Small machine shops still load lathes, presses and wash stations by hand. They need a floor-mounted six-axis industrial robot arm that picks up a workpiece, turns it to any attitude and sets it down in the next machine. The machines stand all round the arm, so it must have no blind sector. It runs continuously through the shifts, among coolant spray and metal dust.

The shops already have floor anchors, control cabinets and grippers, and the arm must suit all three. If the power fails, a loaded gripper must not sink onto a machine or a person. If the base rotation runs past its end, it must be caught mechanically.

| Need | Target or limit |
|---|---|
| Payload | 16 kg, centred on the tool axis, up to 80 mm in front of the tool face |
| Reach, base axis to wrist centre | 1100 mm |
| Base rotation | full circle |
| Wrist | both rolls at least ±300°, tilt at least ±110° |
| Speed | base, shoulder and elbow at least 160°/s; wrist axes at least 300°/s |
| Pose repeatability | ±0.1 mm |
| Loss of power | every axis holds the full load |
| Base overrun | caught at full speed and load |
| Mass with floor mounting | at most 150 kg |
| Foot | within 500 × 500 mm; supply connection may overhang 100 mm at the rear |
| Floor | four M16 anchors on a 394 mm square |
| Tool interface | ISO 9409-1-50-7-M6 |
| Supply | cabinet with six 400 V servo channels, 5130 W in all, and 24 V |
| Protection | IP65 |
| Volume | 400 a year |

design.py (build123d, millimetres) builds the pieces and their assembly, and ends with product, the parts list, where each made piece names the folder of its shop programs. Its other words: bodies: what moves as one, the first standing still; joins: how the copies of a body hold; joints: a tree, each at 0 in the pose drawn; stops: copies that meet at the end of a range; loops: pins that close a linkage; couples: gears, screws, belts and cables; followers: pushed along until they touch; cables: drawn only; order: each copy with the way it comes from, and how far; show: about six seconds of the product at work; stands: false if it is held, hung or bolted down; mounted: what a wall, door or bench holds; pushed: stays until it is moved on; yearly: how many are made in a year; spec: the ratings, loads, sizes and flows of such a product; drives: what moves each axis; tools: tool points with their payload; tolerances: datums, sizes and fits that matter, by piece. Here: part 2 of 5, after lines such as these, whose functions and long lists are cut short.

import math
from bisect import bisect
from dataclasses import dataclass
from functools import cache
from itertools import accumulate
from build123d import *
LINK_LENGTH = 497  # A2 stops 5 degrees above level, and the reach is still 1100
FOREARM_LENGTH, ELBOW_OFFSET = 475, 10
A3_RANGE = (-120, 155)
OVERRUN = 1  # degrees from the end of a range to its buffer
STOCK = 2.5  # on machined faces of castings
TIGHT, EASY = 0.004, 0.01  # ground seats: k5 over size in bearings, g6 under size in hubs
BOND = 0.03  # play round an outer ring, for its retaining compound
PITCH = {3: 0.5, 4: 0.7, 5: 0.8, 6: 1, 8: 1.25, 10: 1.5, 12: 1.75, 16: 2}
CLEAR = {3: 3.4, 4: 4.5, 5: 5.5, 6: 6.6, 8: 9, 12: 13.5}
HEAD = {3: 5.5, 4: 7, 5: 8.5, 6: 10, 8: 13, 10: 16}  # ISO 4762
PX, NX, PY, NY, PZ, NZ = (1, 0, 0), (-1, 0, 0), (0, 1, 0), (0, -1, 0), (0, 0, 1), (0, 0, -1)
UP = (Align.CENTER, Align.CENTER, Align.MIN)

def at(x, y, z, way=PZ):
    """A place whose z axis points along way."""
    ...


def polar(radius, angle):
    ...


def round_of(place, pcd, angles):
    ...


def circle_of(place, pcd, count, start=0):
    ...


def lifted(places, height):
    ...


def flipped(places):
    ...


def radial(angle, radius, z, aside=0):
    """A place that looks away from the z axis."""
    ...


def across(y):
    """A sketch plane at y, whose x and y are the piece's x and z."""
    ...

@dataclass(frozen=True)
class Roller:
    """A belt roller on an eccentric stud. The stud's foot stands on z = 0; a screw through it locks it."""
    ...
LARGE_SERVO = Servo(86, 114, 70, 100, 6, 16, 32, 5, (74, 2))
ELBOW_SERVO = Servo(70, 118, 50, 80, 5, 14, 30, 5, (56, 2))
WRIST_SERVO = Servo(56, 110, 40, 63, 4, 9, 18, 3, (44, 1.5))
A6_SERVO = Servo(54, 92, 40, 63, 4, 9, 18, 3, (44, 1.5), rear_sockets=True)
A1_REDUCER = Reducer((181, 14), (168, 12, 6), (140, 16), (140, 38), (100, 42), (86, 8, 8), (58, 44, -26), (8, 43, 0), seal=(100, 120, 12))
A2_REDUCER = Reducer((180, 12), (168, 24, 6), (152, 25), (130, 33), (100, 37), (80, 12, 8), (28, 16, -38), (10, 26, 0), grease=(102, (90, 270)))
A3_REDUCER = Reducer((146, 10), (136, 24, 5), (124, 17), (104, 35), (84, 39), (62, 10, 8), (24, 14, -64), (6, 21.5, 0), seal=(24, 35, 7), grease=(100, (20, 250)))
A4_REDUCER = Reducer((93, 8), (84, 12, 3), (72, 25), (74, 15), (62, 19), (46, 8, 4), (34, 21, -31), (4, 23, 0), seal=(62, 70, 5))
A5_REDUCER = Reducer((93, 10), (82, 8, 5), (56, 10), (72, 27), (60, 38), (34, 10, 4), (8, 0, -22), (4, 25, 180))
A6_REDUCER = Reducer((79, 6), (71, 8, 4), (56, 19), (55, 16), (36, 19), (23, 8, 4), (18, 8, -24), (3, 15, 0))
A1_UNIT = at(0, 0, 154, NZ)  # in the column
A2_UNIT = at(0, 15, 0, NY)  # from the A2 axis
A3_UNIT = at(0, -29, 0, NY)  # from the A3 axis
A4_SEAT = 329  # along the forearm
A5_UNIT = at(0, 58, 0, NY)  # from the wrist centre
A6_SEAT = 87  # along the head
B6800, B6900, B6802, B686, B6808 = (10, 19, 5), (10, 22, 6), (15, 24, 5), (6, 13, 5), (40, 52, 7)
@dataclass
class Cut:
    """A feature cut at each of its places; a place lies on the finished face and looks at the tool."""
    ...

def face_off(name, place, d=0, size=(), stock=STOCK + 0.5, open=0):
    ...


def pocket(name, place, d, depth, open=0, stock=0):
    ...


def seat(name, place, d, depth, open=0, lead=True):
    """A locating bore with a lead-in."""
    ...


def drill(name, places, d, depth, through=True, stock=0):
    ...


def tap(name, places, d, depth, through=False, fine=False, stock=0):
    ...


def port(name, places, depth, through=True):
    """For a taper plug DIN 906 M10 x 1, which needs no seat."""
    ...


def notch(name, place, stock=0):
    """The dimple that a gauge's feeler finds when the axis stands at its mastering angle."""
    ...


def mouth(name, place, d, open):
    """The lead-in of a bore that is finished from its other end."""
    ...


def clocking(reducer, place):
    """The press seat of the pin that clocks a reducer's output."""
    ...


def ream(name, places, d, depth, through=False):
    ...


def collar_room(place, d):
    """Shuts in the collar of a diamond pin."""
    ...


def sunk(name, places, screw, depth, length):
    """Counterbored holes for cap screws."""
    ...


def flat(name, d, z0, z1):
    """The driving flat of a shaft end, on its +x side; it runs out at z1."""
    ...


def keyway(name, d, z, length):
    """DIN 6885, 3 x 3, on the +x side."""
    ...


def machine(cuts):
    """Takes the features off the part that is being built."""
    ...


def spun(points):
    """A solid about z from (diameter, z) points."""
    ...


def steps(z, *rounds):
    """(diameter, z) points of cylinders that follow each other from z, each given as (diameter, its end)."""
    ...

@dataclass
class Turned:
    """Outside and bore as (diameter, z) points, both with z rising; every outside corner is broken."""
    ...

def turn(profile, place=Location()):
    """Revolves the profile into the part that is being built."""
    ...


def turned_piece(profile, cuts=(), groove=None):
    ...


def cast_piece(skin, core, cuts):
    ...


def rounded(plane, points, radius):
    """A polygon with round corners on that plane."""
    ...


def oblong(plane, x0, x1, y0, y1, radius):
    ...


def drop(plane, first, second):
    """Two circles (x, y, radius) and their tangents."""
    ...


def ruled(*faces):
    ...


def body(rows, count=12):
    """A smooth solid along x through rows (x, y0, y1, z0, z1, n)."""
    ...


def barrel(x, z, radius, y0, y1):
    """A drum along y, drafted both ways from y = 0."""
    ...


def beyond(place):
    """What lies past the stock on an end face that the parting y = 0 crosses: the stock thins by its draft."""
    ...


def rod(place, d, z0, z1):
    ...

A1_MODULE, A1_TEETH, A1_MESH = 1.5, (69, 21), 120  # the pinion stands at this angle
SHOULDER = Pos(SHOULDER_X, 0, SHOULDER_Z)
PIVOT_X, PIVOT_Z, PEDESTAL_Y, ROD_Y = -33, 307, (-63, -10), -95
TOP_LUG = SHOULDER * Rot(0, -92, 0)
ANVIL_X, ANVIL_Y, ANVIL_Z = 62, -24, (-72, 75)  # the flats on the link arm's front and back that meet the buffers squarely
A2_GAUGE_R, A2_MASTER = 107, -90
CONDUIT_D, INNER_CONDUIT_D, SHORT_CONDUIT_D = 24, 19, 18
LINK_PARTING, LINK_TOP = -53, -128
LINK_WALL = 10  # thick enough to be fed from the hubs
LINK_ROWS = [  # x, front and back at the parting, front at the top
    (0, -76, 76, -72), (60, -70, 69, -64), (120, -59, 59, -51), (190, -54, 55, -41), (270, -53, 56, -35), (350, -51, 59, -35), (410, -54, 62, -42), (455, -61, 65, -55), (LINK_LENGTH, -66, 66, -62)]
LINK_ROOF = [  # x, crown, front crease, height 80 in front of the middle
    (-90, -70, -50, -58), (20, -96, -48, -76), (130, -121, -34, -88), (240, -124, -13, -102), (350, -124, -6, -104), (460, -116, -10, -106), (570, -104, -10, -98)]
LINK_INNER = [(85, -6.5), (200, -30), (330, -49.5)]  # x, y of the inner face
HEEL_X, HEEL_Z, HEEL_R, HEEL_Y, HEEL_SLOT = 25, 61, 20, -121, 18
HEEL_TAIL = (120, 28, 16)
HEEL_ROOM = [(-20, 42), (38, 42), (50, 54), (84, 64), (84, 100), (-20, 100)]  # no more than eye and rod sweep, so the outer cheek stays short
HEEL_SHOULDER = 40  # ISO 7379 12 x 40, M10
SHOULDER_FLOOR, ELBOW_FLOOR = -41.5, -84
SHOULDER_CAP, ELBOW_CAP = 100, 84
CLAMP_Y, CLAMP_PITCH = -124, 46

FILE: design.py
CLAMPS = [at(108, CLAMP_Y, -4, NY), at(385, CLAMP_Y, 8, NY)]
CLAMP_SCREWS = [place * Pos(0, side * CLAMP_PITCH / 2) for place in CLAMPS for side in (1, -1)]
PEG_R, PEG_ANGLE, PEG_D = 96, 33, 28  # meets the A3 stop pins
ELBOW = Pos(LINK_LENGTH, 0, 0)
HEEL_PIN = at(HEEL_X, HEEL_Y + 3, HEEL_Z, NY)
HUB_PAD, HUB_SEAM = Rot(0, 106, 0), -36
A2_GRIP, A2_WASHER = 9, (8.4, 15, 1.6)  # ISO 7092
A2_OUTPUT_SCREWS = lifted(A2_REDUCER.output_holes(A2_UNIT), A2_GRIP)
A3_OUTPUT_SCREWS = lifted(A3_REDUCER.output_holes(ELBOW * A3_UNIT), 7)
A2_NOTCH = Rot(0, -A2_MASTER, 0) * SHOULDER.inverse() * TOP_LUG * at(A2_GAUGE_R, -7, 0, PY)
A3_GAUGE_R, A3_GAUGE_ANGLE, A3_MASTER = 76.5, 60, 90
A3_GAUGE = ELBOW * Rot(0, -A3_GAUGE_ANGLE, 0) * at(A3_GAUGE_R, -66.5, 0, NY)
PEG = ELBOW * Rot(0, PEG_ANGLE - 180, 0) * at(PEG_R, LINK_PARTING, 0, PY)
LINK_CUTS = [
    pocket("Room for the A2 reducer", at(0, -7, 0, PY), 134, 12, open=36, stock=2),
    seat("A2 output seat", at(0, -19, 0, PY), A2_REDUCER.output[0], 3, open=36),
    pocket("Room for the A3 reducer", ELBOW * at(0, -50, 0, PY), 108, 15, open=30, stock=2),
    seat("A3 output seat", ELBOW * at(0, -65, 0, PY), A3_REDUCER.output[0], 3, open=30),
    face_off("Shoulder floor", at(0, SHOULDER_FLOOR - 3, 0, NY), SHOULDER_CAP + 2, stock=4, open=36),
    seat("Shoulder cap seat", at(0, SHOULDER_FLOOR - 3, 0, NY), SHOULDER_CAP, 3, open=36, lead=False),
    drill("A2 output screws", flipped(A2_REDUCER.output_holes(A2_UNIT)), CLEAR[8], 26),
    pocket("Shoulder screw heads", lifted(A2_OUTPUT_SCREWS, 10.5), A2_WASHER[1] + 1, 10.5, CLEAR[8]),
    clocking(A2_REDUCER, A2_UNIT),
    notch("A2 notch", A2_NOTCH, 1),
    clocking(A3_REDUCER, ELBOW * A3_UNIT),
    face_off("Gauge seat", A3_GAUGE, 13),
    tap("A3 gauge", [A3_GAUGE], 6, 17, through=True),
    face_off("Elbow floor", ELBOW * at(0, ELBOW_FLOOR - 3, 0, NY), ELBOW_CAP + 4, open=30),
    seat("Elbow cap seat", ELBOW * at(0, ELBOW_FLOOR - 3, 0, NY), ELBOW_CAP, 3, open=30),
    drill("A3 output screws", flipped(A3_REDUCER.output_holes(ELBOW * A3_UNIT)), CLEAR[8], 22),
    pocket("Elbow screw heads", lifted(A3_OUTPUT_SCREWS, 9), HEAD[8] + 0.5, 9, CLEAR[8]),
    face_off("Heel face", HEEL_PIN, 24, stock=4),
    Cut("seat", "Heel pin", [HEEL_PIN], 12, HEEL_SHOULDER - 0.2, stock=4, lead=True),
    Cut("tap", "Heel pin thread", lifted([HEEL_PIN], 0.2 - HEEL_SHOULDER), 10, 19, pitch=PITCH[10]),
    face_off("Clamp pads", CLAMPS, size=(30, 80, 8)),
    tap("Clamp threads", CLAMP_SCREWS, 5, 10)]


def link_plan(y, front, back):
    """The link's outline at y, through its front and back edges at the rows."""
    xs = [row[0] for row in LINK_ROWS]
    with BuildSketch(across(y)) as plan:
        with BuildLine():
            Spline(*zip(xs, front), tangents=[(1, 0), (1, 0)])
            ThreePointArc((xs[-1], front[-1]), (xs[-1] + (back[-1] - front[-1]) / 2, (back[-1] + front[-1]) / 2), (xs[-1], back[-1]))
            Spline(*list(zip(xs, back))[::-1], tangents=[(-1, 0), (-1, 0)])
            ThreePointArc((0, back[0]), (-(back[0] - front[0]) / 2, (back[0] + front[0]) / 2), (0, front[0]))
        make_face()
    return plan.sketch.face()


def link_roof(wall=0):
    """All that lies under the crowned outer face."""
    return Solid.make_loft([Wire.make_polygon([(x, 10, -90), (x, edge + wall + (edge - crown) * 10 / (80 + crease), -90), (x, crown + wall, crease), (x, crown + wall, 36), (x, crown + wall + 18, 90), (x, 10, 90)])
                            for x, crown, crease, edge in LINK_ROOF])


def link_hollow(wall=0):
    """All that lies beyond the inner face."""
    inner = [(x, y - wall) for x, y in LINK_INNER]
    with BuildSketch(Plane.XY.offset(-100)) as side:
        with BuildLine():
            Spline(*inner, tangents=[(1, 0), (1, 0)])
            Polyline(inner[-1], (600, inner[-1][1]), (600, 20), (-100, 20), (-100, inner[0][1]), inner[0])
        make_face()
    return Solid.extrude(side.sketch.face(), (0, 0, 200))


def link_beam(wall=0):
    front, back, top = [[row[k] + way * wall for row in LINK_ROWS] for k, way in ((1, 1), (2, -1), (3, 1))]
    with BuildPart() as beam:
        add(ruled(link_plan(0, [z + 1.5 for z in front], [z - 1.5 for z in back]), link_plan(LINK_PARTING, front, back), link_plan(LINK_TOP, top, [z - 3 for z in back])))
        add(link_roof(wall), mode=Mode.INTERSECT)
        add(link_hollow(wall), mode=Mode.SUBTRACT)
    return beam.part


@cache
def link_skin():
    with BuildPart() as skin:
        add(link_beam())
        fillet([edge for edge in skin.edges() if abs(abs((edge @ 1 - edge @ 0).X) - LINK_LENGTH) < 1 and (edge @ 0.5).Y < LINK_PARTING - 1], 8)
        with BuildSketch(Plane.XY.offset(-100)):  # the shoulder's rim stands back for the conduit and the rod
            with BuildLine():
                Spline((-25, -56), (6, -70), (26, -130), tangents=[(1, 0), (0.15, -1)])
                Polyline((26, -130), (-100, -130), (-100, -56), (-25, -56))
            make_face()
        extrude(amount=200, dir=PZ, mode=Mode.SUBTRACT)
        heel = [drop(across(y), (HEEL_X, HEEL_Z, HEEL_R + grown), (*HEEL_TAIL[:2], HEEL_TAIL[2] + grown)) for y, grown in ((-12, 0), (LINK_PARTING, 1.8), (HEEL_Y, 0))]
        add(ruled(*heel))
        for place in CLAMPS:
            add(place * ruled(oblong(Plane.XY.offset(-14), -12, 12, -33, 33, 8), oblong(Plane.XY.offset(1.5), -9, 9, -30, 30, 8)))
        add(HUB_PAD * ruled(oblong(Plane.YZ.offset(68), -34, -10, -18, 18, 3), oblong(Plane.YZ.offset(80), -31, -12, -15, 15, 3)))
        add(HUB_PAD * ruled(oblong(Plane.YZ.offset(78.5), -28, -15, -7, 7, 1), oblong(Plane.YZ.offset(81), -29, -14, -8, 8, 1)), mode=Mode.SUBTRACT)
        for z in ANVIL_Z:
            add(ruled(*[oblong(Plane.XY.offset(z - math.copysign(sunk, z)), ANVIL_X - 16 - sunk, ANVIL_X + 16 + sunk, ANVIL_Y - 16 - sunk, ANVIL_Y + 15, 8) for sunk in (0, 13)]))
        add(at(0, HUB_SEAM, 0, PY) * spun([(146, -2), (152.6, -0.4), (152.6, 0.4), (146, 2)]))  # bead round the shoulder
        add(A2_NOTCH * spun([(0, -5), (16, -5), (10, 0), (0, 0)]))
        add(PEG * spun([(0, -40), (8, -40), (PEG_D + 0.4, 0), (PEG_D - 0.4, 16), (0, 16)]))
        add(ruled(*[A3_GAUGE * drop(Plane.XY.offset(z), (-18, 0, radius + 3), (0, 0, radius)) for z, radius in ((-17, 7.7), (A3_GAUGE.position.Y - LINK_PARTING, 8), (STOCK, 7.4))]))
    return skin.part


@cache
def link_recesses():
    with BuildPart() as recesses:
        add(at(0, 0, 0, NY) * spun([(0, 47), (108, 47), (116, 49), (136, 58), (139, 130), (0, 130)]))
        add(ruled(*[drop(across(y), (HEEL_X, HEEL_Z, HEEL_R + grown - 0.5), (*HEEL_TAIL[:2], HEEL_TAIL[2] + grown - 0.5)) for y, grown in ((-40, 1.9), (-135, 0))]), mode=Mode.SUBTRACT)
        add(at(0, 0, 0, NY) * spun([(0, 47), (SHOULDER_CAP, 47), (SHOULDER_CAP + 4, 49), (SHOULDER_CAP + 7, 130), (0, 130)]))  # the cap passes the heel
        add(ruled(drop(across(ELBOW_FLOOR - 5.5), (LINK_LENGTH, 0, 49), (445, 0, 16)), drop(across(-130), (LINK_LENGTH, 0, 56), (440, 0, 19))))
    return recesses.part


@cache
def link_core():
    with BuildPart() as core:
        add(link_beam(LINK_WALL))
        extrude(oblong(across(0), 84, 428, -90, 90, 1), 140, dir=NY, mode=Mode.INTERSECT)
        add([rod(place, 22, -15, 5) for place in CLAMP_SCREWS], mode=Mode.SUBTRACT)
        extrude(oblong(across(-60), -20, 100, 22, 100, 8), 70, dir=NY, mode=Mode.SUBTRACT)  # the heel is solid
        add(rod(PEG, PEG_D + 8, -12, 16), mode=Mode.SUBTRACT)
        extrude(oblong(Plane.YZ.offset(50), -86, -52, -44, 16, 14), 50, dir=PX)  # the conduit's way in
        extrude(oblong(Plane.YZ.offset(410), -112, -84, -17, 17, 12), 40, dir=PX)  # and out
        add(link_recesses())
        extrude(rounded(across(ROD_Y - HEEL_SLOT / 2), HEEL_ROOM, 6), HEEL_SLOT, dir=PY)  # slot for the rod's eye
        add(at(0, 0, 0, NY) * spun([(0, 0), (129, 0), (128, 16.5), (36, 16.5), (36, 54), (0, 54)]))
        add(ELBOW * at(0, 0, 0, NY) * spun([(0, 45), (103, 45), (102, 62.5), (32, 62.5), (32, 95), (0, 95)]))
    return core.part


def make_link_arm():
    return cast_piece(link_skin(), link_core(), LINK_CUTS)


def hub_cap(d):
    return Turned([(d + 0.09, 0), (d + 0.09, 3.5), (d - 8, 5), (36, 5), (34, 6.5)])


SHOULDER_PLUGS = round_of(at(0, 0, 5), 76, (135, -15, -75))  # with the plugs out, screws in their threads jack the cap off the reducer's screws
SHOULDER_CAP_CUTS = [tap("Jacking threads", SHOULDER_PLUGS, 10, 5, through=True, fine=True)]
ELBOW_PLUG = at(0, -28, 5)
ELBOW_CAP_CUTS = [tap("Jacking thread", [ELBOW_PLUG], 10, 5, through=True, fine=True)]


def make_shoulder_cap():
    return turned_piece(hub_cap(SHOULDER_CAP), SHOULDER_CAP_CUTS)


def make_elbow_cap():
    return turned_piece(hub_cap(ELBOW_CAP), ELBOW_CAP_CUTS)


# ---------------------------------------------------------------- arm (x along the forearm, from the foot of A3)
ARM_REAR, ARM_FRONT, ARM_WALL = -108, 220, 7
ARM_ROWS = [  # x, near and far side, bottom and top, fullness
    (ARM_REAR + 6, -31, 31, -65, 65, 5), (-60, -34, 35, -76, 64, 4.5), (0, -37, 37, -88, 63, 4), (50, -40, 39, -86, 61, 3.4),
    (100, -44, 44, -73, 58, 2.8), (160, -48, 48, -57, 53, 2.2), (ARM_FRONT + 4, -49.5, 49.5, -49.5, 49.5, 2)]
DISH, DISH_BLEND = [(78, -18), (95, -21), (135, -37), (185, -53)], 8  # radius from A3, and the near side there; into the barrel
BARREL_R, BARREL_Y = 79, -47
SHAFT_Z = 34  # the wrist motors and their shafts, above and below the middle
KNEE = Pos(0, 0, -ELBOW_OFFSET)  # the A3 axis
A3_MOTOR = KNEE * at(0, 40, 0, PY) * Rot(0, 0, 180)
WRIST_MOTORS = [at(ARM_REAR, 0, side * SHAFT_Z, NX) for side in (1, -1)]  # A4, A5
INLET_ANGLE = 30  # from the A3 axis toward the elbow: the conduits clear the link arm in the whole range
INLET = Pos(141, -62, 31) * Rot(0, 0, -INLET_ANGLE) * at(0, 0, 0, NY)
INLET_SOCKETS = [(12, CONDUIT_D), (-12, INNER_CONDUIT_D)]  # place and conduit
INLET_HOLES = [INLET * Pos(0, y) for y, d in INLET_SOCKETS]
INLET_PATTERN = [(16, 0), (0, -28), (-15, -1)]
INLET_SCREWS = [INLET * Pos(*spot) for spot in INLET_PATTERN]
INLET_T, INLET_WALL, GROMMET, GROMMET_SQUEEZE = 12, 14, (20, 8), 1
INLET_ROWS = [(0, 112, 186, -14, 60, 22), (-30, 114, 176, -6, 59.8, 18), (-56, 116, 168, -3.6, 59.4, 14), (-84, 118, 164, -2.6, 58, 12)]  # y, outline, corners
ARM_BOX_X, ARM_BOX_WIDTH, ARM_BOX_Z, ARM_BOX_FLOOR = (38, 138), 38, (69, 106), 4
ARM_BOX_SCREWS = [at(x, 0, ARM_BOX_Z[0]) for x in (58, 106)]
COUPLING_START, COUPLING_LENGTH, COUPLING_D, CLAMP_Z, CLAMP_ASIDE = 4, 30, 25, 23.5, 8.5
CLAMP_PORTS = [at(ARM_REAR + COUPLING_START + CLAMP_Z, 35, side * SHAFT_Z + CLAMP_ASIDE, PY) for side in (1, -1)]  # to the couplings' clamp screws
GUARD_X, GUARD_D, GUARD_BORE = (92, 136), 26, 18  # the shafts run in cast tubes where the leads cross the arm
A6_INLET = at(178, 51, 0, PY)
HATCH, HATCH_CAP = at(112, 47, 0, PY), (52, 7)  # the motor leads come out here, and the plugs of the A6 motor lie behind it
STOP_PIN_D, STOP_PIN_H = 26, 12
PEG_GAP = 2 * math.degrees(math.asin((PEG_D + STOP_PIN_D) / 4 / PEG_R)) + OVERRUN
A3_STOPS = [KNEE * at(x, -35, z, NY) for x, z in (polar(PEG_R, A3_RANGE[0] - 180 - PEG_ANGLE - PEG_GAP), polar(PEG_R, A3_RANGE[1] - 180 - PEG_ANGLE + PEG_GAP))]
TIE_PCD, TIE_ANGLES, DOWEL_ANGLES = 84, (0, 30, 150, 180, 210, 330), (15, 195)
ARM_FACE = at(ARM_FRONT, 0, 0, PX)
A3_NOTCH = KNEE * Rot(0, -A3_MASTER - A3_GAUGE_ANGLE, 0) * at(A3_GAUGE_R, BARREL_Y, 0, NY)
# The A3 reducer is shut by the seal on its input. Two posts bring its grease across the arm, in through one and out through the other, each with an O-ring on the reducer's back
POST_D, POST_GAP, POST_BORE, POST_RING, POST_GROOVE = 20, 0.3, 6, (8, 2), 1.3
FEED_WEB = (26, 22)  # from each post out to the bolt ring: length, height
GREASE_POSTS = lifted(A3_REDUCER.grease_holes(KNEE * A3_UNIT), -POST_GAP)
POST_LENGTH = A3_MOTOR.position.Y - GREASE_POSTS[0].position.Y
A3_PORTS = flipped(lifted(GREASE_POSTS, -POST_LENGTH))
ARM_CUTS = [
    face_off("Barrel rim", KNEE * at(0, BARREL_Y, 0, NY), 162, stock=23),
    pocket("Room for the A3 reducer", KNEE * at(0, BARREL_Y, 0, NY), 148, A3_UNIT.position.Y - BARREL_Y, open=116),
    seat("A3 reducer seat", KNEE * A3_UNIT, A3_REDUCER.back[0], A3_REDUCER.back[1] + POST_GAP, open=76),
    pocket("O-ring seats", GREASE_POSTS, POST_RING[0] + 2 * POST_RING[1], POST_GROOVE, POST_BORE),
    drill("Grease ways", GREASE_POSTS, POST_BORE, 24),
    tap("A3 reducer threads", A3_REDUCER.holes(KNEE * A3_UNIT), 5, 12),
    seat("A3 motor pilot, in line with the reducer", KNEE * at(0, A3_MOTOR.position.Y - 16, 0, NY), ELBOW_SERVO.pilot, 19, open=44, lead=False),
    notch("A3 notch", A3_NOTCH),
    face_off("Stop pin seats", A3_STOPS, 30, stock=16),
    tap("Stop pin threads", A3_STOPS, 16, 25),
    face_off("A3 motor face", A3_MOTOR, size=(90, 90, 12)),
    *mouth("A3 motor pilot", A3_MOTOR, ELBOW_SERVO.pilot, 44),
    tap("A3 motor threads", ELBOW_SERVO.holes(A3_MOTOR), 5, 10.5),
    port("A3 grease ports", A3_PORTS, 10, through=False),
    drill("Grease ways", A3_PORTS, POST_BORE, POST_LENGTH - 23),
    face_off("Conduit seat", A6_INLET, 34),
    tap("Conduit thread", [A6_INLET], 20, 14, through=True, fine=True),
    face_off("Hatch rim", HATCH, 66),
    seat("Cable entry", HATCH, *HATCH_CAP),
    pocket("Hatch", HATCH * Pos(0, 0, -HATCH_CAP[1]), HATCH_CAP[0] - 5, 12),
    port("Coupling ports", CLAMP_PORTS, 13),
    face_off("Rear face", at(ARM_REAR, 0, 0, NX), size=(90, 160, 12), stock=4),
    seat("Wrist motor pilots", WRIST_MOTORS, WRIST_SERVO.pilot, 16, open=34),
    tap("Wrist motor threads", [hole for place in WRIST_MOTORS for hole in WRIST_SERVO.holes(place)], 4, 9),
    face_off("Front face", ARM_FACE, 110, open=66),
    pocket("Room for the A6 motor", ARM_FACE, 74, 28, open=68),
    pocket("Room for the shafts", round_of(ARM_FACE, 2 * SHAFT_Z, (90, 270)), 16, 28),
    tap("Tie screw threads", round_of(ARM_FACE, TIE_PCD, TIE_ANGLES), 5, 18),
    ream("Dowel holes", round_of(ARM_FACE, TIE_PCD, DOWEL_ANGLES), 5, 8),
    face_off("Box pad", at(91, 0, ARM_BOX_Z[0]), size=(110, 56, 12)),
    tap("Box threads", ARM_BOX_SCREWS, 5, 10)]
INLET_CUTS = [
    face_off("Inlet face", INLET, size=(64, 90, 10)),
    pocket("Grommet seats", INLET_HOLES, *GROMMET),
    pocket("Lead holes", lifted(INLET_HOLES, -GROMMET[1]), GROMMET[0] - 2, INLET_WALL - GROMMET[1] + 2),
    tap("Flange threads", INLET_SCREWS, 5, 9.5)]


def dish(wall=0):
    """The hollow of the near side round the elbow barrel."""
    line = [(r, y + wall) for r, y in DISH]
    with BuildSketch(Plane(KNEE.position)) as half:
        with BuildLine():
            Spline(*line)
            Polyline(line[-1], (line[-1][0], -70), (line[0][0], -70), line[0])
        make_face()
        fillet(half.vertices().sort_by(Axis.Y)[-1], DISH_BLEND)
    return Solid.revolve(half.sketch.face(), 360, Axis(KNEE.position, PY)).rotate(Axis(KNEE.position, PY), 90)


@cache
def arm_skin():
    with BuildPart() as skin:
        add(body(ARM_ROWS))
        add([dish(), beyond(ARM_FACE)], mode=Mode.SUBTRACT)
        add(barrel(0, -ELBOW_OFFSET, BARREL_R + 0.5, BARREL_Y - STOCK, 14))
        add(ruled(*[oblong(across(y), ARM_REAR - STOCK - grown, ARM_REAR + 14 + grown, -66 - grown, 66 + grown, 5) for y, grown in ((-32, 0), (0, 0.9), (32, 0))]))
        add(A3_MOTOR * ruled(oblong(Plane.XY.offset(-20), -43, 43, -43, 43, 12), oblong(Plane.XY.offset(STOCK), -38, 38, -38, 38, 10)))
        add(ruled(*[oblong(across(y), 48 - grown, 134 + grown, 50, ARM_BOX_Z[0] + STOCK - 0.4 + grown, 4) for y, grown in ((-18, 0), (0, 0.5), (18, 0))]))
        add(A6_INLET * spun([(0, -12), (36, -12), (30, STOCK), (0, STOCK)]))
        add(HATCH * spun([(0, -14), (66, -14), (61, STOCK), (0, STOCK)]))
        add([place * spun([(0, -9), (22, -9), (20, 0), (0, 0)]) for place in CLAMP_PORTS + A3_PORTS])
        for place in A3_STOPS:
            add(barrel(place.position.X, place.position.Z, 15, place.position.Y - STOCK, 6))
        add(ruled(oblong(across(0), *INLET_ROWS[0][1:]), oblong(across(24), 116, 170, -10, 44, 20)))  # the inlet runs out on the far side
        with BuildPart():  # conduit inlet
            add(Solid.make_loft([oblong(across(y), x0, x1, z0, z1, radius).outer_wire() for y, x0, x1, z0, z1, radius in INLET_ROWS]))
            split(bisect_by=Plane(INLET * Pos(0, 0, STOCK)), keep=Keep.BOTTOM)
    return skin.part

@cache
def arm_core():
    rows = [(x, y0 + ARM_WALL, y1 - ARM_WALL, z0 + ARM_WALL, z1 - ARM_WALL, n) for x, y0, y1, z0, z1, n in ARM_ROWS]
    with BuildPart() as core:
        add(body(rows))
        extrude(oblong(across(60), ARM_REAR + 15, ARM_FRONT - 26, -100, 100, 1), 120, dir=NY, mode=Mode.INTERSECT)
        add(dish(ARM_WALL), mode=Mode.SUBTRACT)
        add(rod(A3_MOTOR, 94, -15, 5), mode=Mode.SUBTRACT)
        add([*[rod(place, 13, -18, 0) for place in ARM_BOX_SCREWS], *[rod(place, 28, -35, 0) for place in A3_STOPS]], mode=Mode.SUBTRACT)
        add(rod(KNEE * A3_UNIT, 158, -20, 10), mode=Mode.SUBTRACT)
        add(KNEE * A3_UNIT * spun([(0, -22), (118, -22), (118, STOCK), (142, STOCK), (142, 24), (0, 24)]))
        add(rod(A3_MOTOR, 44, -20, 5))
        add([place * spun([(0, -38), (31, -38), (31, -20), (34, -20), (34, 5), (0, 5)]) for place in WRIST_MOTORS])  # room for the couplings
        add(rod(ARM_FACE, 68, -30, 5))
        add([rod(place, POST_D, -POST_LENGTH, STOCK) for place in GREASE_POSTS], mode=Mode.SUBTRACT)
        for place, angle in zip(GREASE_POSTS, A3_REDUCER.grease[1]):  # the casting's bolt ring is fed through the posts and these webs
            extrude(oblong(Plane(place * Pos(0, 0, STOCK) * Rot(0, 0, angle)), -2, FEED_WEB[0], -POST_D / 2 + 0.5, POST_D / 2 - 0.5, 3), -FEED_WEB[1], mode=Mode.SUBTRACT)
        with BuildPart():  # behind the inlet
            add(ruled(oblong(across(-12), 120, 172, 1, 53, 10), oblong(across(-54), 124, 162, 5, 53, 8)))
            split(bisect_by=Plane(INLET * Pos(0, 0, -INLET_WALL)), keep=Keep.BOTTOM)
        for side in (1, -1):
            guard = at(0, 0, side * SHAFT_Z, PX)
            add([rod(guard, GUARD_D, *GUARD_X), Solid.extrude(oblong(Plane(guard * Pos(0, 0, GUARD_X[0])), -4, 4, *sorted((0, side * 40)), 1), (GUARD_X[1] - GUARD_X[0], 0, 0))], mode=Mode.SUBTRACT)
            add(rod(guard, GUARD_BORE, GUARD_X[0] - 1, GUARD_X[1] + 1))
    return core.part


def make_arm_housing():
    return cast_piece(arm_skin(), arm_core(), ARM_CUTS + INLET_CUTS)


FLANGE_CORNERS = [(7, -34), (23, 0), (16, 20), (8, 28), (-10, 28), (-23, -1), (-7, -34)]
INLET_FLANGE_CUTS = [
    *[cut for y, d in INLET_SOCKETS for cut in (  # the lip of each socket snaps into a corrugation
        seat(f"Conduit {d}", at(0, y, INLET_T), d - 0.8, 9), Cut("undercut", f"Conduit {d}, behind the lip", [at(0, y, INLET_T - 1.5)], d + 0.2, 7.5, open=d - 0.8))],
    drill("Lead holes", [at(0, y, INLET_T - 9) for y, d in INLET_SOCKETS], 16, INLET_T - 9),
    drill("Screw holes", [at(*spot, INLET_T) for spot in INLET_PATTERN], CLEAR[5], INLET_T)]


def conduit_flange_outline():
    with BuildSketch() as outline:
        Polygon(*FLANGE_CORNERS, align=None)
        fillet(outline.vertices(), 6)
    return outline.sketch.face()


def make_conduit_flange():
    with BuildPart() as flange:
        extrude(conduit_flange_outline(), INLET_T, dir=PZ)
        machine(INLET_FLANGE_CUTS)
    return flange.part


# The A6 motor's two leads end in sockets on the box, where they can be unplugged from outside. Power is M16 and signal M12, so neither plug fits the other's socket
ARM_BOX_GLAND, FITTING_BORE = at(ARM_BOX_X[1], 0, 90, PX), 15
ARM_BOX_ROOM = (48, 118, 28)  # from, to, width
A6_SOCKETS, A6_SOCKET_D = [at(x, ARM_BOX_WIDTH / 2, 88, PY) for x in (68, 98)], (16, 12)
BOX_LID_T, BOX_LID_SCREWS = 3, [at(x, 0, ARM_BOX_Z[1]) for x in (43, 123)]
ARM_BOX_CUTS = [
    Cut("pocket", "Room", [at(sum(ARM_BOX_ROOM[:2]) / 2, 0, ARM_BOX_Z[1])], depth=ARM_BOX_Z[1] - ARM_BOX_Z[0] - ARM_BOX_FLOOR, size=(ARM_BOX_ROOM[1] - ARM_BOX_ROOM[0], ARM_BOX_ROOM[2], 6.5)),
    drill("Screw holes", lifted(ARM_BOX_SCREWS, ARM_BOX_FLOOR), CLEAR[5], ARM_BOX_FLOOR),
    tap("Lid threads", BOX_LID_SCREWS, 3, 5.8),
    tap("Conduit thread", [ARM_BOX_GLAND], 20, 9, fine=True),
    drill("Lead hole", [ARM_BOX_GLAND], FITTING_BORE, ARM_BOX_X[1] - ARM_BOX_ROOM[1] + 3),  # the lid's thread ends blind above it
    *[tap("Socket thread", [place], d, 5, through=True, fine=True) for place, d in zip(A6_SOCKETS, A6_SOCKET_D)]]
END_PLATE = (40, 41, 3)


def make_arm_box():
    with BuildPart() as box:
        with Locations((sum(ARM_BOX_X) / 2, 0, ARM_BOX_Z[0])):
            Box(ARM_BOX_X[1] - ARM_BOX_X[0], ARM_BOX_WIDTH, ARM_BOX_Z[1] - ARM_BOX_Z[0], align=UP)
        machine(ARM_BOX_CUTS)
    return box.part


def make_arm_box_lid():
    with BuildPart() as lid:
        with BuildSketch():
            with Locations((sum(ARM_BOX_X) / 2, 0)):
                Rectangle(ARM_BOX_X[1] - ARM_BOX_X[0] - 0.4, ARM_BOX_WIDTH)
            with Locations([(place.position.X, 0) for place in BOX_LID_SCREWS]):
                Circle(CLEAR[3] / 2, mode=Mode.SUBTRACT)
        extrude(amount=BOX_LID_T)
    return lid.part


def make_box_end_plate():
    with BuildPart() as plate:
        with BuildSketch():
            RectangleRounded(*END_PLATE[:2], 1.5)
            Circle(10.25, mode=Mode.SUBTRACT)
        extrude(amount=END_PLATE[2])
    return plate.part


# ---------------------------------------------------------------- forearm and A4 (turned pieces: z along the forearm, from the foot of A3)
FOREARM = at(0, 0, 0, PX)
TUBE_D, TUBE_SEAM, BAND_REAR, BAND_FRONT, FORK_REAR = 104, 231, 308, 348.5, 357
SPIGOT_D, TUBE_FRONT = 100, 310  # centres the ring on the tube
A6_FACE, GEAR_FLOOR = 232, 276
WRIST_MODULE, WRIST_TEETH = 1, (42, 26)
FORK_PCD = 87
# A straight driver reaches the eleven screws above and below the fork's neck. They carry the wrist alone: 55 kN of preload, whose friction holds 360 N m against A4's peak of 96.
# The five on the near side lie under the ear, and take an offset key; the far side has the dowel in place of screws
FORK_ANGLES = [*[90 + k * 11 for k in (-3, -2, -1, 1, 2, 3)], *[middle + k * step for middle, step in ((270, 14), (180, 18)) for k in range(-2, 3)]]
FORK_DOWEL = (4, 12, 0)  # diameter, length, angle; a diamond pin, since the pilot centres the fork
# To change the A6 motor, A4 is turned until the key hole stands over each tie screw in turn. With these loose, and the couplings and the motor's plugs undone through
# their ports and the hatch, forearm and wrist come off as one, gears set and seals in place; the two ring screws keep them together
KEY_HOLE, RING_ANGLES = (5.5, 90), (120, 300)  # diameter and angle; angles
A4_GAUGE_R, A4_GAUGE_ANGLE = 49.75, 229  # A4 is mastered at 0
A6_CLAMP_ANGLE = 41  # at which its coupling's screw is reached between the shafts and the tie screws
A6_MOTOR = at(A6_FACE, 0, 0, NX) * Rot(0, 0, 270)
SHAFT_PLACES = round_of(at(0, 0, GEAR_FLOOR), 2 * SHAFT_Z, (90, 270))
TUBE = Turned([*steps(ARM_FRONT, (99, TUBE_SEAM)), (99.6, TUBE_SEAM + 0.3), *steps(296, (TUBE_D, BAND_REAR - 0.1), (SPIGOT_D - 0.03, TUBE_FRONT))],
              steps(ARM_FRONT, (74, A6_FACE), (A6_SERVO.pilot, A6_FACE + 4), (29, GEAR_FLOOR - 9), (22, GEAR_FLOOR - 6), (B6802[1] + BOND, GEAR_FLOOR), (A4_REDUCER.back[0] + 0.5, TUBE_FRONT)))
TUBE_CUTS = [
    pocket("Room for the pinions", lifted(SHAFT_PLACES, TUBE_FRONT - GEAR_FLOOR), 29, TUBE_FRONT - GEAR_FLOOR),
    drill("Shaft holes", SHAFT_PLACES, 18, GEAR_FLOOR - ARM_FRONT),
    seat("Shaft bearings", SHAFT_PLACES, B6900[1] + BOND, B6900[2], open=18),
    drill("Tie screws", round_of(at(0, 0, TUBE_FRONT), TIE_PCD, TIE_ANGLES), CLEAR[5], 46),
    drill("Tie screws", flipped(round_of(at(0, 0, ARM_FRONT), TIE_PCD, TIE_ANGLES)), CLEAR[5], 46),
    ream("Dowel holes", flipped(round_of(at(0, 0, ARM_FRONT), TIE_PCD, DOWEL_ANGLES)), 5, 9),
    collar_room(flipped(round_of(at(0, 0, ARM_FRONT), TIE_PCD, DOWEL_ANGLES))[1], 5),
    tap("Ring threads", round_of(at(0, 0, TUBE_FRONT), TIE_PCD, RING_ANGLES), 5, 13),
    tap("Motor threads", A6_SERVO.holes(at(0, 0, A6_FACE, NZ)), 4, 10)]
A6_CLAMP_PORT = radial(A6_CLAMP_ANGLE, 49, A6_FACE + COUPLING_START + CLAMP_Z, CLAMP_ASIDE)
GEAR_PORTS = [radial(angle, TUBE_D / 2 - 0.5, 296) for angle in (45, 315)]  # fresh grease goes in at one, the old comes out at the other
TUBE_JIG = [port("Grease ports", GEAR_PORTS, 16), drill("Way for the key", [A6_CLAMP_PORT], 9, 42, stock=2), port("Coupling port", [A6_CLAMP_PORT], 9, through=False)]
BAND = Turned(steps(BAND_REAR, (TUBE_D, BAND_FRONT)), steps(BAND_REAR, (SPIGOT_D, TUBE_FRONT), (A4_REDUCER.back[0], A4_SEAT), (94, BAND_FRONT)))
BAND_GROOVE = (103, 324, 1)  # floor, start, width
BAND_JIG = [Cut("drill", "Marks", [radial(angle, TUBE_D / 2, 345) for angle in (155, 241)], 3, 1, stock=0.5, point=118)]
TIE_HEADS, RING_HEADS = [round_of(at(0, 0, A4_SEAT), TIE_PCD, angles) for angles in (TIE_ANGLES, RING_ANGLES)]
BAND_CUTS = [*sunk("Tie and ring screws", TIE_HEADS + RING_HEADS, 5, 5.5, A4_SEAT - TUBE_FRONT), tap("Reducer threads", A4_REDUCER.holes(at(0, 0, A4_SEAT)), 3, 9),
             notch("A4 notch", at(*polar(A4_GAUGE_R, A4_GAUGE_ANGLE), BAND_FRONT))]
A4_OUTPUT = A4_SEAT + A4_REDUCER.output[1]
TUBE_BEARING = 367
OUTPUT_FLANGE = Turned(steps(A4_OUTPUT - 3, (72, BAND_FRONT + 0.5), (100, FORK_REAR), (33.98, TUBE_BEARING + 5)),
                       steps(A4_OUTPUT - 3, (A4_REDUCER.output[0], A4_OUTPUT), (30, A4_OUTPUT + 3), (21, TUBE_BEARING), (B6802[1] + BOND, TUBE_BEARING + 5)))
OUTPUT_HEADS = lifted(A4_REDUCER.output_holes(at(0, 0, A4_SEAT)), FORK_REAR - A4_OUTPUT)
OUTPUT_FLANGE_CUTS = [*sunk("Reducer screws", OUTPUT_HEADS, 4, 4.5, FORK_REAR - A4_OUTPUT),
                      clocking(A4_REDUCER, at(0, 0, A4_SEAT)),
                      tap("Fork threads", round_of(at(0, 0, FORK_REAR), FORK_PCD, FORK_ANGLES), 4, 8, through=True),
                      ream("Fork dowel", round_of(at(0, 0, FORK_REAR), FORK_PCD, FORK_DOWEL[2:]), FORK_DOWEL[0], 8, through=True),
                      drill("Key hole", round_of(at(0, 0, FORK_REAR), TIE_PCD, KEY_HOLE[1:]), KEY_HOLE[0], 8),
                      pocket("Way for the gauge", at(*polar(A4_GAUGE_R, A4_GAUGE_ANGLE), BAND_FRONT + 0.5, NZ), 6, 8.5)]


def make_forearm_tube():
    return turned_piece(TUBE, TUBE_CUTS + TUBE_JIG)


def make_a4_ring():
    return turned_piece(BAND, BAND_CUTS + BAND_JIG, BAND_GROOVE)


def make_a4_output_flange():
    return turned_piece(OUTPUT_FLANGE, OUTPUT_FLANGE_CUTS)


# ---------------------------------------------------------------- gears and shafts
@dataclass
class Gear:
    blank: Turned
    module: float
    teeth: int
    face: tuple  # from, to
    bore: tuple  # diameter, from, to: ground after hardening
    key: tuple = ()  # width, and its floor from the axis
    cuts: list = ()
    backlash: float = 0.06


def tip(module, teeth):
    return module * (teeth + 2)


def half_tooth(module, teeth, radius, backlash):
    """Half the angle of an involute tooth at that radius, in radians."""
    base, involute = module * teeth / 2 * math.cos(math.radians(20)), lambda a: math.tan(a) - a
    return (math.pi / 2 - backlash / module) / teeth + involute(math.radians(20)) - involute(math.acos(min(base / radius, 1)))


def gear_piece(gear):
    pitch_r, base = gear.module * gear.teeth / 2, gear.module * gear.teeth / 2 * math.cos(math.radians(20))
    root, top = pitch_r - 1.25 * gear.module, pitch_r + 1.2 * gear.module
    start = max(root, base)
    flank = [polar(r, 180 / gear.teeth - math.degrees(half_tooth(gear.module, gear.teeth, r, gear.backlash))) for r in (root, start, (start + top) / 2, top)]
    with BuildSketch() as gap:
        with BuildLine():
            for side in (1, -1):
                points = [(x, side * y) for x, y in flank]
                if start > root:
                    Line(*points[:2])
                ThreePointArc(*points[1:])
            for x, y in (flank[0], flank[-1]):
                Line((x, y), (x, -y))
        make_face()
    with BuildPart() as piece:
        turn(gear.blank)
        with BuildSketch(Plane.XY.offset(gear.face[0])):
            with PolarLocations(0, gear.teeth, start_angle=180 / gear.teeth):
                add(gap.sketch)
        extrude(amount=gear.face[1] - gear.face[0], mode=Mode.SUBTRACT)
        if gear.key:
            with Locations((gear.key[1] / 2, 0, gear.blank.outside[0][1])):
                Box(gear.key[1], gear.key[0], gear.blank.outside[-1][1] - gear.blank.outside[0][1], align=UP, mode=Mode.SUBTRACT)
        machine(gear.cuts)
    return piece.part


CENTRE_GEAR_Z, CENTRE_GEAR_PCD, WHEEL_PCD = A1_UNIT.position.Z - A1_REDUCER.inlet[2], 51, 27.5
CENTRE_GEAR_SCREWS = circle_of(at(0, 0, 14), CENTRE_GEAR_PCD, 6)
A4_WHEEL_SCREWS = circle_of(at(0, 0, -9, NZ), WHEEL_PCD, 6)
CENTRE_GEAR = Gear(Turned(steps(-4, (68, 0), (tip(A1_MODULE, A1_TEETH[0]), 14)), steps(-4, (A1_REDUCER.inlet[0], 0), (42, 14))),
                   A1_MODULE, A1_TEETH[0], (0, 14), (A1_REDUCER.inlet[0], -4, 0), cuts=sunk("Screws", CENTRE_GEAR_SCREWS, 4, 4.5, 14))
PINION_BORE, PINION_HUB, PINION_SCREW_Z = LARGE_SERVO.shaft + 0.02, 26, 27
A1_PINION = Gear(Turned(steps(-0.5, (tip(A1_MODULE, A1_TEETH[1]), 14.5), (PINION_HUB, 37)), steps(-0.5, (PINION_BORE, 37))), A1_MODULE, A1_TEETH[1], (-0.5, 14.5), (PINION_BORE, -0.5, 37),
                 key=(5, 10.3), cuts=[tap("Set screw thread", [at(-PINION_HUB / 2, 0, PINION_SCREW_Z, NX)], 4, 6, through=True)])
A4_WHEEL = Gear(Turned(steps(-9, (tip(WRIST_MODULE, WRIST_TEETH[0]), -1), (38.5, 3)), steps(-9, (19.5, 0), (A4_REDUCER.inlet[0], 3))),
                WRIST_MODULE, WRIST_TEETH[0], (-9, -1), (A4_REDUCER.inlet[0], 0, 3), cuts=sunk("Screws", A4_WHEEL_SCREWS, 3, 3.2, 9))
A5_WHEEL = Gear(Turned(steps(0, (17.5, 1), (24, 3), (tip(WRIST_MODULE, WRIST_TEETH[0]), 11)), steps(0, (14.98, 11))), WRIST_MODULE, WRIST_TEETH[0], (3, 11), (14.98, 0, 11), key=(3, 8.9))
WRIST_PINION = Gear(Turned(steps(0, (12.4, 1), (17, 3), (tip(WRIST_MODULE, WRIST_TEETH[1]), 11), (17, 23), (12.4, 24)), steps(0, (9.99, 24))), WRIST_MODULE, WRIST_TEETH[1], (3, 11), (9.99, 0, 24), key=(3, 6.4))
CROSS_X = -66  # the cross shafts, from the wrist centre
CROSS = FOREARM_LENGTH + CROSS_X
SHAFT_REAR = ARM_REAR + COUPLING_START + 16
CONNECTING_SHAFT = Turned(steps(SHAFT_REAR, (10 - EASY, SHAFT_REAR + 18), (12, GEAR_FLOOR - 6), (10 + TIGHT, GEAR_FLOOR + 24)))
CONNECTING_SHAFT_CUTS = [keyway("Pinion key", 10, GEAR_FLOOR + 12, 14)]
# The tube's front bearing goes on after the A4 reducer, where nothing can back the tube. It slides on by hand, is bonded against creep, and stands between shoulder and mitre pinion
TUBE_JOURNALS = (15 + TIGHT, 14.98)  # k5 at the rear, f6 at the front
A5_TUBE = Turned(steps(GEAR_FLOOR - 5, (TUBE_JOURNALS[0], GEAR_FLOOR + 11), (17, TUBE_BEARING), (TUBE_JOURNALS[1], CROSS - 25)), steps(GEAR_FLOOR - 5, (9, CROSS - 25)))
A5_TUBE_CUTS = [keyway("Wheel key", 15, GEAR_FLOOR + 5, 8), flat("Gear flat", 15, TUBE_BEARING + 5.5, CROSS - 25)]
A6_SHAFT_REAR = A6_FACE + COUPLING_START + 16
A6_JOURNAL = B686[0] + TIGHT
A6_SHAFT = Turned(steps(A6_SHAFT_REAR, (8, CROSS - 24.5), (A6_JOURNAL, CROSS - 8)), edge=0.3)
A6_SHAFT_CUTS = [flat("Gear flat", 6, CROSS - 18.5, CROSS - 8)]
# The short shafts are measured from the apex of their mitre gears.
SMALL_MITRE, LARGE_MITRE = (18, 4, 19), (30, 5.5, 22)  # teeth of module 1, face, back of the hub
NEAR_BELT, FAR_BELT = (37, 6, 20), (69, 9, 24)  # where the pulleys start, belt width, their teeth of profile GT 3M
FAR_SLEEVE_LENGTH = 35
NEAR_SHAFT = Turned(steps(8, (6 - EASY, 19), (10 + TIGHT, 35), (12, NEAR_BELT[0]), (8 - EASY, NEAR_BELT[0] + 8)), edge=0.3)
NEAR_SHAFT_CUTS = [flat("Gear flat", 6, 18.5, 8), flat("Pulley flat", 8, NEAR_BELT[0] + 0.5, NEAR_BELT[0] + 8)]
FAR_SHAFT = Turned(steps(13, (8 - EASY, 22), (10 + TIGHT, LARGE_MITRE[2] + FAR_SLEEVE_LENGTH), (12, FAR_BELT[0]), (8 - EASY, FAR_BELT[0] + 11)), edge=0.3)
FAR_SHAFT_CUTS = [flat("Gear flat", 8, 21.5, 13), flat("Pulley flat", 8, FAR_BELT[0] + 0.5, FAR_BELT[0] + 11)]
INPUT_SLEEVE = 26
# A screw in the shaft's end draws the A6 wave generator against the shoulder. Its thrust goes to the bearings through the collar one way, through mitre gear and spacer the other
WAVE_HUB, WAVE_BORE, WAVE_WEB = A6_SEAT + A6_REDUCER.inlet[2], 15, 3
INPUT_END, INPUT_SPACER = WAVE_HUB + WAVE_BORE - 2, (10.1, 12, INPUT_SLEEVE - SMALL_MITRE[2])
INPUT_SHAFT = Turned(steps(8, (6 - EASY, 19), (10 + TIGHT, INPUT_SLEEVE + 16), (12, WAVE_HUB), (8 - EASY, INPUT_END)), edge=0.3)
INPUT_SHAFT_CUTS = [flat("Gear flat", 6, 18.5, 8), flat("Wave generator flat", 8, WAVE_HUB + 0.5, INPUT_END)]
INPUT_SHAFT_JIG = [tap("End thread", [at(0, 0, INPUT_END)], 3, 8.5)]
# The mitre gears are set to 0.1 of backlash. In the fork each sleeve stands on a shim, chosen to suit; the mesh is tried at the pulley, with the bare fork on the arm,
# and a set screw then locks the sleeve. In the head, trunnion and sleeve slide until the mesh is right, and are locked there
NEAR_SLEEVE_D, FAR_SLEEVE_D, SHIM = 32, 35, 0.5
NEAR_SHIM, FAR_SHIM = (22, NEAR_SLEEVE_D), (25, FAR_SLEEVE_D)  # DIN 988
BEARING_SLEEVE, FAR_SLEEVE = [Turned(steps(0, (d - EASY, length)), steps(0, (B6800[1] + BOND, 5), (16, length - 5), (B6800[1] + BOND, length)))
                              for d, length in ((NEAR_SLEEVE_D, 16), (FAR_SLEEVE_D, FAR_SLEEVE_LENGTH))]
TRUNNION = Turned(steps(0, (44 - EASY, 9), (43, 11.5), (B6808[0] + TIGHT, 17.5)), steps(0, (B6800[1] + BOND, 5), (16, 11), (B6800[1] + BOND, 17.5)))
TRUNNION_CUTS = [tap("Pulling threads", circle_of(at(0, 0, 17.5), 31, 2, 90), 4, 8)]


def make_a1_centre_gear():
    return gear_piece(CENTRE_GEAR)


def make_a1_pinion():
    return gear_piece(A1_PINION)


def make_a4_wheel():
    return gear_piece(A4_WHEEL)


def make_a5_wheel():
    return gear_piece(A5_WHEEL)


def make_wrist_pinion():
    return gear_piece(WRIST_PINION)


def make_connecting_shaft():
    return turned_piece(CONNECTING_SHAFT, CONNECTING_SHAFT_CUTS)


def make_a5_tube():
    return turned_piece(A5_TUBE, A5_TUBE_CUTS)


def make_a6_shaft():
    return turned_piece(A6_SHAFT, A6_SHAFT_CUTS)


def make_near_cross_shaft():
    return turned_piece(NEAR_SHAFT, NEAR_SHAFT_CUTS)


def make_far_cross_shaft():
    return turned_piece(FAR_SHAFT, FAR_SHAFT_CUTS)


def make_a6_input_shaft():
    return turned_piece(INPUT_SHAFT, INPUT_SHAFT_CUTS + INPUT_SHAFT_JIG)


def make_bearing_sleeve():
    return turned_piece(BEARING_SLEEVE)


def make_far_bearing_sleeve():
    return turned_piece(FAR_SLEEVE)


def make_trunnion():
    return turned_piece(TRUNNION, TRUNNION_CUTS)


# ---------------------------------------------------------------- wrist (from the wrist centre)
FORK_X, FORK_FLANGE_D, FORK_FLANGE_T = FORK_REAR - FOREARM_LENGTH, 100, 7
EAR_R, FAR_EAR_R, EAR_INSIDE, NEAR_FACE, FAR_FACE = 44.5, 46.5, 30.5, -49, 48
FORK_ROWS = [(FORK_X + 5, -33, 33, -33, 33, 2), (-102, -33.5, 33.5, -33, 33, 2), (-91, -42, 40, -33, 33, 2.6), (-80, -49.5, 45, -34, 34, 3.6),
             (-62, -50.5, 46, -35.5, 35.5, 4.5), (-35, -50.5, 46, -39, 39, 5), (-6, -50, 46, -42.5, 42.5, 5.5)]
GEAR_CASE_R, SLOT_END = 20.5, -86
COVER_PCD, BELT_TAIL_R, ROLLER_BOSS = 80, 25.5, 25.5
FORK_FACE = at(FORK_X, 0, 0, NX)
FORK_FRONT = at(FORK_X + FORK_FLANGE_T, 0, 0, PX)
FORK_HOLES = round_of(FORK_FRONT, FORK_PCD, FORK_ANGLES)
COVER_SCREWS = circle_of(at(0, NEAR_FACE, 0, NY), COVER_PCD, 8, 22.5)
BELT_FACE = A5_UNIT.position.Y  # the belt cover stands on the A5 reducer's flange and on the boss beside it
BOSS_END = -30  # where that boss stops short of a feather edge round the flange
FLANGE_THREADS = round_of(at(0, 0, 0, NZ), A5_REDUCER.bolts[0], (0, 90, 270))
BOSS_THREADS = [at(x, BELT_FACE, z, PY) for x, z in ((CROSS_X, 23.3), (-41, -32), (CROSS_X - 22, 0))]
BELT_COVER_SCREWS = [*[A5_UNIT * place for place in FLANGE_THREADS], *BOSS_THREADS]
A5_CASE_HOLES = flipped(lifted(A5_REDUCER.holes(A5_UNIT), A5_REDUCER.flange[1]))
A4_GAUGE = FORK_FRONT * Pos(*polar(A4_GAUGE_R, A4_GAUGE_ANGLE))
A5_GAUGE_R = 39  # above the wrist centre; A5 is mastered at 0
A5_GAUGE = at(0, NEAR_FACE, A5_GAUGE_R, NY)
# Each belt is 3 longer than its way round the pulleys. A roller on an eccentric stud takes that up, and 1 more or less. As it bends the belt backwards,
# it is 1.3 times as large as the pulleys, and stands midway, seven teeth or more from each. One screw of the A5 reducer's flange also locks the A5 stud
BELT_T, STUD_FOOT, STUD_HOLE = 1.2, 10, 3  # the flange's holes count from 0
CHANNEL_FLOOR, CHANNEL_WIDTH, LID_FACE, LID_T, LID_END = -37.5, 22.4, -47, 2, -32  # the A6 belt is laid in from the side, under a flush lid
A5_ROLLER = Roller(30, 20, 4, 5, 15, FAR_BELT[0] + 1 - BELT_FACE, FAR_BELT[1])
A6_ROLLER = Roller(25, 10, 1.5, 3, 5.2, NEAR_BELT[0] + 1 + CHANNEL_FLOOR, NEAR_BELT[1])
A5_STUD, A6_STUD = flipped(A5_REDUCER.holes(A5_UNIT))[STUD_HOLE] * Rot(0, 0, -30), at(-29, CHANNEL_FLOOR, -13.5, NY) * Rot(0, 0, 5)
LID_OUTLINE = (CROSS_X - 4, -1, 17), (-30, -1, 29.5)
THROUGH_LID, INTO_LID = COVER_SCREWS[3:5]  # two screws of the side cover; the second stands over the A6 roller, so its thread is in the lid
COVER_THREADS = [place for place in COVER_SCREWS if place is not INTO_LID]
LID_SCREW = at(-82, LID_FACE, -4, NY)
FORK_PORT = at(-94, 0, 32.5)
NEAR_LOCK, FAR_LOCK = at(CROSS_X, -25, NEAR_SLEEVE_D / 2), at(CROSS_X, 38, FAR_SLEEVE_D / 2)  # where the set screws bear
FAR_LOCK_WALL = 10
FORK_CUTS = [
    face_off("Flange", FORK_FACE, 116, open=26),
    seat("Pilot", FORK_FACE, 34, CROSS_X - FORK_X - 4, open=28),
    Cut("back", "Seat of the screw heads", [FORK_FACE], 116, FORK_FLANGE_T, 5, 76),
    drill("Flange screws", flipped(lifted(FORK_HOLES, -FORK_FLANGE_T)), CLEAR[4], FORK_FLANGE_T),
    ream("Dowel hole", flipped(lifted(round_of(FORK_FRONT, FORK_PCD, FORK_DOWEL[2:]), -FORK_FLANGE_T)), FORK_DOWEL[0], FORK_FLANGE_T, through=True),
    collar_room(flipped(lifted(round_of(FORK_FRONT, FORK_PCD, FORK_DOWEL[2:]), -FORK_FLANGE_T)), FORK_DOWEL[0]),
    drill("Key hole", flipped(lifted(round_of(FORK_FRONT, TIE_PCD, KEY_HOLE[1:]), -FORK_FLANGE_T)), KEY_HOLE[0], FORK_FLANGE_T),
    tap("A4 gauge", flipped(lifted([A4_GAUGE], -FORK_FLANGE_T)), 6, FORK_FLANGE_T, through=True),
    face_off("Cover boss", at(-55, BELT_FACE, 0, PY), size=(80, 96, 12)),
    face_off("Far face", at(0, FAR_FACE, 0, PY), A5_REDUCER.flange[0] + 0.4, stock=BELT_FACE - FAR_FACE + 3, open=64),
    face_off("Blunt ends of the cover boss", [at(BOSS_END + 10, FAR_FACE, side * 41, PY) for side in (1, -1)], size=(20, 20, 4), stock=BELT_FACE - FAR_FACE + 1),
    seat("A5 reducer seat", at(0, FAR_FACE, 0, PY), A5_REDUCER.front[0], FAR_FACE - EAR_INSIDE + 1, open=64),
    seat("Far sleeve", at(CROSS_X, BELT_FACE, 0, PY), FAR_SLEEVE_D, BELT_FACE - LARGE_MITRE[2] + SHIM, open=26),
    seat("Near sleeve", at(CROSS_X, LARGE_MITRE[2] - SHIM, 0, PY), NEAR_SLEEVE_D, LARGE_MITRE[2] + SMALL_MITRE[2] + 16, open=26),
    tap("A5 reducer threads", A5_CASE_HOLES, 5, 12),
    tap("Belt cover threads", BOSS_THREADS, 3, 7),
    face_off("Cover face", at(0, NEAR_FACE, 0, NY), 2 * EAR_R + 1.5, open=44),
    face_off("Lid face", at(LID_END - 31.8, LID_FACE, 0, NY), size=(64, 80, 6), stock=5),
    seat("Cover pilot", at(0, NEAR_FACE, 0, NY), 66, CHANNEL_FLOOR - NEAR_FACE, open=46),
    seat("Support bearing", at(0, CHANNEL_FLOOR, 0, NY), B6808[1] + BOND, 8, open=46),
    Cut("pocket", "Belt channel", [at(CROSS_X / 2 - 12, LID_FACE, 0, NY)], depth=CHANNEL_FLOOR - LID_FACE, stock=3, size=(66, CHANNEL_WIDTH, 11)),
    pocket("Room for the pulley", at(CROSS_X, LID_FACE, 0, NY), 24, 12.5),
    pocket("Room for the roller", A6_STUD * Pos(0, 0, CHANNEL_FLOOR - LID_FACE), A6_ROLLER.d + 2 * A6_ROLLER.throw + 1, CHANNEL_FLOOR - LID_FACE, stock=3),
    tap("Roller thread", [A6_STUD], 3, -EAR_INSIDE - CHANNEL_FLOOR, through=True),
    tap("Lid thread", [LID_SCREW], 3, 7),
    tap("Cover threads", COVER_THREADS, 4, 9),
    tap("A5 gauge", [A5_GAUGE], 6, -EAR_INSIDE - NEAR_FACE, through=True),
    face_off("Set screw seat", lifted([FAR_LOCK], FAR_LOCK_WALL), 7, stock=7),
    port("Grease port", [FORK_PORT], 16.5)]
FORK_JIG = [tap("Sleeve set screw", lifted([place], wall), 4, wall + 0.5, through=True, stock=1.5) for place, wall in ((NEAR_LOCK, GEAR_CASE_R - NEAR_SLEEVE_D / 2), (FAR_LOCK, FAR_LOCK_WALL))]


def belt_outline(y, grown=0):
    return drop(across(y), (0, 0, FAR_EAR_R + grown), (CROSS_X, 0, BELT_TAIL_R + grown))


@cache
def fork_skin():
    with BuildPart() as skin:
        add(body(FORK_ROWS))
        add(barrel(0, 0, EAR_R + 1, NEAR_FACE - STOCK, 10))
        add(ruled(belt_outline(2, 0.8), belt_outline(BELT_FACE + STOCK, -0.7)))
        add(A5_STUD * spun([(0, -30), (46, -30), (2 * ROLLER_BOSS + 1, -20), (2 * ROLLER_BOSS, STOCK), (0, STOCK)]))  # under the belt cover's bulge
        add(at(0, FAR_FACE + STOCK, 0, PY) * spun([(0, 0), (A5_REDUCER.flange[0] - 5, 0), (A5_REDUCER.flange[0] - 4, 11), (0, 11)]), mode=Mode.SUBTRACT)
        add(ruled(oblong(across(FAR_FACE + STOCK), -21, 60, -60, 60, 1), oblong(across(BELT_FACE + 4), -21.4, 60, -60, 60, 1)), mode=Mode.SUBTRACT)
        add(LID_SCREW * spun([(0, -8), (10, -8), (8, STOCK), (0, STOCK)]))
        x, y, z = A4_GAUGE.position
        add(ruled(*[oblong(across(side), FORK_X - 4, x + 1.5 + grown, z - 6 - grown, z + 6, 2) for side, grown in ((-16, 0.8), (y - 6, 0))]) & rod(FORK_FACE, 2 * A4_GAUGE_R + 12, -12, 5))
        add(FORK_FACE * spun([(0, 4), (FORK_FLANGE_D, 4), (FORK_FLANGE_D, -FORK_FLANGE_T - 1.5), (76, -FORK_FLANGE_T - 4), (68, -FORK_FLANGE_T - 6), (60, -FORK_FLANGE_T - 12), (0, -FORK_FLANGE_T - 12)]))
        add(beyond(FORK_FACE), mode=Mode.SUBTRACT)
    return skin.part


@cache
def fork_core():
    with BuildPart() as core:
        with BuildSketch():  # the slot between the ears
            with Locations(((SLOT_END + 90) / 2, 0)):
                SlotOverall(90 - SLOT_END, 2 * EAR_INSIDE)
        extrude(amount=FAR_EAR_R + 5, both=True)
        with BuildSketch(across(0)):  # the gear case stays in its root
            with Locations((CROSS_X - 30, 0)):
                SlotCenterToCenter(60, 2 * GEAR_CASE_R)
        extrude(amount=40, both=True, mode=Mode.SUBTRACT)
        add(at(0, 0, 0, PY) * spun([(0, -55), (46, -55), (46, 0), (64, 0), (64, 55), (0, 55)]))
        add(rod(at(CROSS_X, 0, 0, PY), 26, -33, BELT_FACE + 7))
        add(rod(FORK_FACE, 28, FORK_X - CROSS_X, 5))
    return core.part


def make_wrist_fork():
    return cast_piece(fork_skin(), fork_core(), FORK_CUTS + FORK_JIG)


LID_CUTS = [tap("Cover thread", [at(INTO_LID.position.X, INTO_LID.position.Z, LID_T)], 4, LID_T, through=True)]


def belt_lid_blank():
    with BuildSketch() as blank:
        add(drop(Plane.XY, *LID_OUTLINE))
        split(bisect_by=Plane.YZ.offset(LID_END), keep=Keep.BOTTOM)
        Circle(33.2, mode=Mode.SUBTRACT)  # round the side cover's spigot
        for place, d in ((LID_SCREW, 3), (THROUGH_LID, 4)):
            with Locations((place.position.X, place.position.Z)):
                Circle(CLEAR[d] / 2, mode=Mode.SUBTRACT)
    return blank.sketch.face()


def make_belt_lid():
    with BuildPart() as lid:
        extrude(belt_lid_blank(), LID_T, dir=PZ)
        machine(LID_CUTS)
    return lid.part


SIDE_COVER = Turned([(65.96, -2), (65.96, 0), (2 * EAR_R, 0), (2 * EAR_R, 3), (66, 8.5)], [(58, -2), (58, 3), (0, 3), (0, 7.9), (40, 7.9), (41.2, 8.5)])
COVER_GRIP = 2.5
SIDE_COVER_CUTS = [
    face_off("Screw seats", circle_of(at(0, 0, COVER_GRIP), COVER_PCD, 8, 22.5), HEAD[4] + 0.5, stock=5),
    drill("Screw holes", circle_of(at(0, 0, COVER_GRIP), COVER_PCD, 8, 22.5), CLEAR[4], COVER_GRIP),
    pocket("Way to the gauge", at(0, A5_GAUGE_R, 8.5), 8.5, 9)]
BELT_COVER_GRIP, BELT_ROOM_TOP = 5, FAR_BELT[0] + 14
BELT_ROOM = (0, 0, A5_REDUCER.back[0] / 2 + 1.5), (CROSS_X, 0, 15.5)
BELT_COVER_CUTS = [
    face_off("Joint face", at(-22, BELT_FACE, 0, NY), size=(150, 110, 12)),
    face_off("Screw seats", lifted(BELT_COVER_SCREWS, BELT_COVER_GRIP), 6.5, stock=26),
    drill("Screw holes", flipped(BELT_COVER_SCREWS), CLEAR[3], BELT_COVER_GRIP)]


def make_side_cover():
    return turned_piece(SIDE_COVER, SIDE_COVER_CUTS)
